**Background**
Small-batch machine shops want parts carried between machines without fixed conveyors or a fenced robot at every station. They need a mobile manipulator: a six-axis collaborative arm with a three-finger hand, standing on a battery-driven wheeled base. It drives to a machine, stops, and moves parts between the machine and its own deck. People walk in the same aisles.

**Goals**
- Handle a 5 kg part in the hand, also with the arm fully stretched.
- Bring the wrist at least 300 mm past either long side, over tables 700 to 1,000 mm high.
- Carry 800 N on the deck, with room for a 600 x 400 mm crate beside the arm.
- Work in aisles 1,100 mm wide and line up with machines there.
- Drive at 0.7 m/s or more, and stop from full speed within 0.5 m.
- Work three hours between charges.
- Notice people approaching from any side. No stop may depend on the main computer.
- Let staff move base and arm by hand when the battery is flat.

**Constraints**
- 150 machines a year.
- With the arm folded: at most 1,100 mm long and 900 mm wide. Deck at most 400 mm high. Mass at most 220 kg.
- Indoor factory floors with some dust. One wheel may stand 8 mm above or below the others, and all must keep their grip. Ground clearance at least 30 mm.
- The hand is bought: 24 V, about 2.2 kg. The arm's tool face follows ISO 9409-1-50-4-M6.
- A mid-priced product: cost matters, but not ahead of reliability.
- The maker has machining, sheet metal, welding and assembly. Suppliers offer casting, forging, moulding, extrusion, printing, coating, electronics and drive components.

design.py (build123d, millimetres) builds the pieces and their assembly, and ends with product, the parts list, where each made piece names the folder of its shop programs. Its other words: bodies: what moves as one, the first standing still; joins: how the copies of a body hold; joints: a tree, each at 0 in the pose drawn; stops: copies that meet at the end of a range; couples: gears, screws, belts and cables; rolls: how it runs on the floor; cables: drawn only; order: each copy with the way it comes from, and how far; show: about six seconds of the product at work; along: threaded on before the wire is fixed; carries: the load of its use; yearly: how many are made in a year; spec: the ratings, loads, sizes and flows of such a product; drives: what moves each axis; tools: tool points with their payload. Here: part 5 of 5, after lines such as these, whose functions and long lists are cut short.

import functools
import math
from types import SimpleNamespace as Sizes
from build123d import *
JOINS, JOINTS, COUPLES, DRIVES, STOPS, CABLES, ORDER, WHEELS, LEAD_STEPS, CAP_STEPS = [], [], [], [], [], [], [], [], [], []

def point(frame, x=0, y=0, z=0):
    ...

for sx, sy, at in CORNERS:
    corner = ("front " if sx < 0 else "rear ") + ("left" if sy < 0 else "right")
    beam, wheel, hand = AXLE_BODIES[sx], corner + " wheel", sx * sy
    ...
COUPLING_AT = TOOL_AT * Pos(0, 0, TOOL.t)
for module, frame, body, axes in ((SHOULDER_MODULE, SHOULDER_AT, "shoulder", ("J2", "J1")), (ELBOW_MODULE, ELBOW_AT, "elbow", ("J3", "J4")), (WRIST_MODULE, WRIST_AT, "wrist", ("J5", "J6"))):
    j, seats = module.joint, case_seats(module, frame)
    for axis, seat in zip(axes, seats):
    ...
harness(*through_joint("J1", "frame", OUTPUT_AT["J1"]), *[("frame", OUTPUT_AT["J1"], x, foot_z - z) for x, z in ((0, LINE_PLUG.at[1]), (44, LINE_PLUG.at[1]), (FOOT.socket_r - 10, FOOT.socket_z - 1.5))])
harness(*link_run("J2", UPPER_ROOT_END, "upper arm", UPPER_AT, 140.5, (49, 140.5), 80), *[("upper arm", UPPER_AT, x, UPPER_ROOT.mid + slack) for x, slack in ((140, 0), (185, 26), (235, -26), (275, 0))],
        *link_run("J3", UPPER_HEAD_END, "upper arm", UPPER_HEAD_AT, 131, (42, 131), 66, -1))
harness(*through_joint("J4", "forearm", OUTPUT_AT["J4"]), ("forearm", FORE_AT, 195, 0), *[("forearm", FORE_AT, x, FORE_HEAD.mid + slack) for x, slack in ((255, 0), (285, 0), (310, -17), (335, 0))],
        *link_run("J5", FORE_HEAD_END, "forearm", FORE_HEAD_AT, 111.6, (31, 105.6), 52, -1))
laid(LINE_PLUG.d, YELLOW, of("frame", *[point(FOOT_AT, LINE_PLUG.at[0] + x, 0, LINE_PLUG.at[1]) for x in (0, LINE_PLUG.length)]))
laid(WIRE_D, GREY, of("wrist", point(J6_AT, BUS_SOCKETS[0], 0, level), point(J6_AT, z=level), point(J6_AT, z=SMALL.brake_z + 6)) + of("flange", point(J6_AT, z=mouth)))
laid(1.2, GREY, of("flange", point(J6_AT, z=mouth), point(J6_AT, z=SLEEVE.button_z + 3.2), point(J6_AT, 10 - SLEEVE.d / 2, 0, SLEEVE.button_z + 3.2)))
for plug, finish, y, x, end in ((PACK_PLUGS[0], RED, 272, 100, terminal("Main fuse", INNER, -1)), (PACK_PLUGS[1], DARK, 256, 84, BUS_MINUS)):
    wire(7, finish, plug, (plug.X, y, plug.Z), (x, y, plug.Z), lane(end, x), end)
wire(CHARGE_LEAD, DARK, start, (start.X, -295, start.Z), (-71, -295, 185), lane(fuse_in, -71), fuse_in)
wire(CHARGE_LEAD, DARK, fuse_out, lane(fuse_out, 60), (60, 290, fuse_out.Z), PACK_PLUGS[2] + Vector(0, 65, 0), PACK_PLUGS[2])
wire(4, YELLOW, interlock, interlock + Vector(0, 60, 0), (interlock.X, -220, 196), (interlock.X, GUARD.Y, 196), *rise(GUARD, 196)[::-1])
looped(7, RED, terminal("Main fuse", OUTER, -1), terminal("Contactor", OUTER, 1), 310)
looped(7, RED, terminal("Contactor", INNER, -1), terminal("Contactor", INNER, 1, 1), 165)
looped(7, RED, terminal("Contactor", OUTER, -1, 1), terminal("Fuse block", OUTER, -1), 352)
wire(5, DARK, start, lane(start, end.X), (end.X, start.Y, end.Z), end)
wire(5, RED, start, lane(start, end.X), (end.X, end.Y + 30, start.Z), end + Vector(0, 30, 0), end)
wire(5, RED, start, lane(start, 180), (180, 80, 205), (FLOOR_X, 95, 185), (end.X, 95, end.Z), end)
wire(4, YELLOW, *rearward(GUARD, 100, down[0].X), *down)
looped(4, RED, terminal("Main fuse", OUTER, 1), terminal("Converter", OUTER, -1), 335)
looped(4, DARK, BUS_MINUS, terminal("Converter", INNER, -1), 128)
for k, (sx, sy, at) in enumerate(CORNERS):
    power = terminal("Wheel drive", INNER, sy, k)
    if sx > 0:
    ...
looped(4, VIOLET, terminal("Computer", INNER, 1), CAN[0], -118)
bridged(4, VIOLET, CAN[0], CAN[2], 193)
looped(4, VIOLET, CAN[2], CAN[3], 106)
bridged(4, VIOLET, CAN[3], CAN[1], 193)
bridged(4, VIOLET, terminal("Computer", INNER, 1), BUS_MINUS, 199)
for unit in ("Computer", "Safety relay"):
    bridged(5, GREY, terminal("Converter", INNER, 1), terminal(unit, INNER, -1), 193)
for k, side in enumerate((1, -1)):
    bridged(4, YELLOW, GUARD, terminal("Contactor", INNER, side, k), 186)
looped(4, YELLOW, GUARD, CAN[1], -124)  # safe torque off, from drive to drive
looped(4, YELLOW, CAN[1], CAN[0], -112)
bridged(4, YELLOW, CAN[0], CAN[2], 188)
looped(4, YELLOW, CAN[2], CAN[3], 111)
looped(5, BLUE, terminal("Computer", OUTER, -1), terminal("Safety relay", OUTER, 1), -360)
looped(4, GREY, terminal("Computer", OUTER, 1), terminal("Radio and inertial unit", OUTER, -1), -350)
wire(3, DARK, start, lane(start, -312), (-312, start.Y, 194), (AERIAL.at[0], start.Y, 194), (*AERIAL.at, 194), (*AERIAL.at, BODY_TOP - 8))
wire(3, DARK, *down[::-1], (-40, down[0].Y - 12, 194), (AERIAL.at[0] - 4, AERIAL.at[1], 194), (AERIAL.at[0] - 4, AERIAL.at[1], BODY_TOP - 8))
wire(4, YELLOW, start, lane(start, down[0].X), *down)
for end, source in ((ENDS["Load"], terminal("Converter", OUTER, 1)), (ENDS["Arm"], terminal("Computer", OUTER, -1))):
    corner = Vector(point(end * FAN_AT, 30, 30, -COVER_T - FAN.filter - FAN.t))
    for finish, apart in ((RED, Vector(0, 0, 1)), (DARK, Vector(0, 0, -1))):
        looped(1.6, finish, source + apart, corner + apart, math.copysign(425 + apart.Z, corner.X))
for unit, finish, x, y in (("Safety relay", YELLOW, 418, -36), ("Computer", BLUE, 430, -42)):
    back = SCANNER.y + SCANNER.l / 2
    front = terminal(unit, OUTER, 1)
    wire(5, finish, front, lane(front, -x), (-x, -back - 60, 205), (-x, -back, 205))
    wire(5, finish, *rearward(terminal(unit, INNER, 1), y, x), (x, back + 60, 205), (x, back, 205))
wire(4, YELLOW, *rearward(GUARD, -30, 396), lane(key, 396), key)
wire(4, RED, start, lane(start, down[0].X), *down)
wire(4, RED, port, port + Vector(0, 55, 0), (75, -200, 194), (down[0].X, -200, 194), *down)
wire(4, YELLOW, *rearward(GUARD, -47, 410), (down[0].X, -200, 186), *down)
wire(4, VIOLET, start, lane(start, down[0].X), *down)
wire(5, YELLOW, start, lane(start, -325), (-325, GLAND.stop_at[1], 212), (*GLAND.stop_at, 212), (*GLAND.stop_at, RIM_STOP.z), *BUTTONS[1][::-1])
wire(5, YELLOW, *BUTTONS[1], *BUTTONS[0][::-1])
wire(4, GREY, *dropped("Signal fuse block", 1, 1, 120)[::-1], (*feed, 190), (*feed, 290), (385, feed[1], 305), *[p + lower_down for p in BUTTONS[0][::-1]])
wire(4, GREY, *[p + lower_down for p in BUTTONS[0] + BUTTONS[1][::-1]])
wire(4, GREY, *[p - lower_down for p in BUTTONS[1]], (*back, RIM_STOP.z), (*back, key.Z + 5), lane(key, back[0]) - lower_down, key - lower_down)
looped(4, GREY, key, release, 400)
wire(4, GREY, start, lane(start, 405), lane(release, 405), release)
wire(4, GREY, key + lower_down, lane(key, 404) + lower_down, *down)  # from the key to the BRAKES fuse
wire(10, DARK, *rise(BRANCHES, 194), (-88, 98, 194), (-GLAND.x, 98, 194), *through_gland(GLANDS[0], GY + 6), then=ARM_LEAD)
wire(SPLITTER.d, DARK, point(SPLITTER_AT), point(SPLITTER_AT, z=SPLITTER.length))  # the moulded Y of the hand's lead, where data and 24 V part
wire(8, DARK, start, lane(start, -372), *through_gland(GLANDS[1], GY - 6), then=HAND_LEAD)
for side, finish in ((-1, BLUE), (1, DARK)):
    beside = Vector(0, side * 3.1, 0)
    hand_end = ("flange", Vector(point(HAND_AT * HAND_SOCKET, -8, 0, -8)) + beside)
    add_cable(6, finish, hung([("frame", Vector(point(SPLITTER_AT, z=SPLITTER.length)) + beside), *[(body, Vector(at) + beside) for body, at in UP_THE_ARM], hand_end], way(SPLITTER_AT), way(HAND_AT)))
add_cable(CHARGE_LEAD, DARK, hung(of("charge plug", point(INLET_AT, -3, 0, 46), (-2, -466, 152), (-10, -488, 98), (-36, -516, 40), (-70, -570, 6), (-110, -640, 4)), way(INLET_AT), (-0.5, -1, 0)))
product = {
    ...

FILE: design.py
    # 48 V, 100 A: battery (15 cells, 54.8 V full), 80 A fuse, two contactors in series, fuse block (red and black, 10 mm2). The precharge relay bridges the second contactor first:
    #   a red lead goes to each side of that contactor, and the safety controller switches the relay's coil (yellow).
    #   From the block, in leads with signal cores (black): four wheel drives (20 A each), the brake resistor (15 A; its chopper cuts in at 57 V) and the arm (35 A, 2 x 4 mm2).
    #   Each wheel drive feeds its motor and brake (orange) and reads its encoder (grey).
    # 48 V in the arm, 35 A: red and black (3.3 mm2, silicone) through the six cable tubes. Their lugs are stacked on each board's 50 A terminals, so a board carries only its own joint.
    #   All six joints at rated torque and speed would take 37 A, but J1 needs only 43 N m and J4 21, which leaves 25 A. Each board drives its motor (three orange phases; 21, 15 or 12.6 A at peak) and brake (grey), and carries both encoder heads.
    #   Violet, six cores of 1 A: CAN pair, LOGIC (48 V, always on), STO (48 V, the only supply of the gate drivers), BRAKES (48 V, the only supply of the brakes) and TEACH.
    #   A brake is opened with 24 V 0.4 A by pulsing, and held with half of that. The teach button (grey) and the bus's 120 ohm are on the plug in J6's free socket.
    # 48 V, signal fuse block: fed through one diode from the 10 A fuse, and through another from the service port (both red). Every thin core is fused here, and goes on by the violet lead:
    #   LOGIC 0.5 A (takes 0.1), STO 0.5 A (0.1), BRAKES 1 A (0.45, as the brakes open one after another), brake release line 2 A (1.3).
    # 24 V, 10 A: converter behind the 10 A fuse; computer and safety controller (grey) and the load-end fan (red and black), which blows out.
    #   The computer feeds the radio, whose aerial (black) stands in the open slot, and the arm-end fan, which blows in. Violet: CAN to the wheel drives and the arm. Blue: data.
    #   The hand (1.5 A; blue and black, outside) and the stop receiver are fed by fused outputs of the safety controller; the hand's worms keep the grip without power.
    # Stop circuit (yellow): two stop buttons, the receiver of the stop button that the operator wears, key switch and both scanners into the safety controller.
    #   It reads each wheel's encoder by a lead of its own (grey), picks the scanners' fields by that speed, and cuts at once if the base runs too fast or doesn't slow down.
    #   No stop counts on the computer or a drive's firmware. A scanner's field: the drives ramp down (base 1.5 m/s2), and after 0.6 s the controller's timer opens STO of arm and wheels and BRAKES,
    #   so that all ten brakes hold until the field is clear. A button does the same, cuts the hand's 24 V at once, opens both contactors too, and needs the key to restart.
    #   The wheel brakes alone give 2.7 to 3.0 m/s2, just under the 3.2 that lift a wheel with the loaded arm out, whichever way it points.
    # Brake release (grey): from its 2 A fuse through both stop buttons to the key, whose release position also holds the stop circuit open. From the key it feeds BRAKES, and through the
    #   hold-to-run button the wheel brakes. Letting go, or either stop button, puts them back on. The arm's boards let their brakes slip in short pulses only while the teach button is held.
    #   With a flat or tripped battery, 48 V at the service port feeds this line and LOGIC, so both releases still work.
    # Charging: 54.8 V, 15 A from the inlet through a 20 A fuse (black, 2 x 2.5 mm2), with the main switch's pair, to the battery's protection board. The charger is outside and isolates: nothing here needs an earth.
    #   The plug opens the inlet's interlock contact, whose pair (yellow) goes to the safety controller: STO and BRAKES stay open until the plug is out and the key restarts. A broken lead does the same.
    "cables": CABLES,
    "rolls": {"along": [-1, 0, 0], "wheels": WHEELS},  # on its mecanum wheels it also runs sideways and turns on the spot
    "tools": [{"on": "Tool flange-1", "at": point(COUPLING_AT), "payload_kg": 5}],
    "carries": [{"on": ["Deck plate-1"], "newtons": 800}],
    "spec": {"grams": 164000, "volts": 48},
    "show": [
        {"move": {"charge plug": 40}, "seconds": 0.4},
        {"move": {"roll": 400, "finger 1": 55, "finger 2": 55, "finger 3": 55}, "seconds": 1.2},
        {"move": {"J2": 22, "J3": -28, "J4": 10, "J5": 61, "J6": 90}, "seconds": 1},
        {"move": {"finger 1": 12, "finger 2": 12, "finger 3": 12}, "seconds": 0.5},
        {"move": {"J1": 60, "J2": -25, "J3": -10, "J4": 60, "J5": 70}, "seconds": 1.2},
        {"move": {"J1": 120, "J2": -10, "J3": 14, "J4": 5, "J5": 55, "J6": 0}, "seconds": 1.2},
        {"move": {"finger 1": 55, "finger 2": 55, "finger 3": 55}, "seconds": 0.5},
        {"move": {"J2": -25, "J3": 0}, "seconds": 0.5},
        {"move": {"roll": 0, "J1": 0, "J2": 0, "J4": 0, "J5": 0, "finger 1": 0, "finger 2": 0, "finger 3": 0}, "seconds": 2},
        {"move": {"charge plug": 0}, "seconds": 0.4},
    ],
}
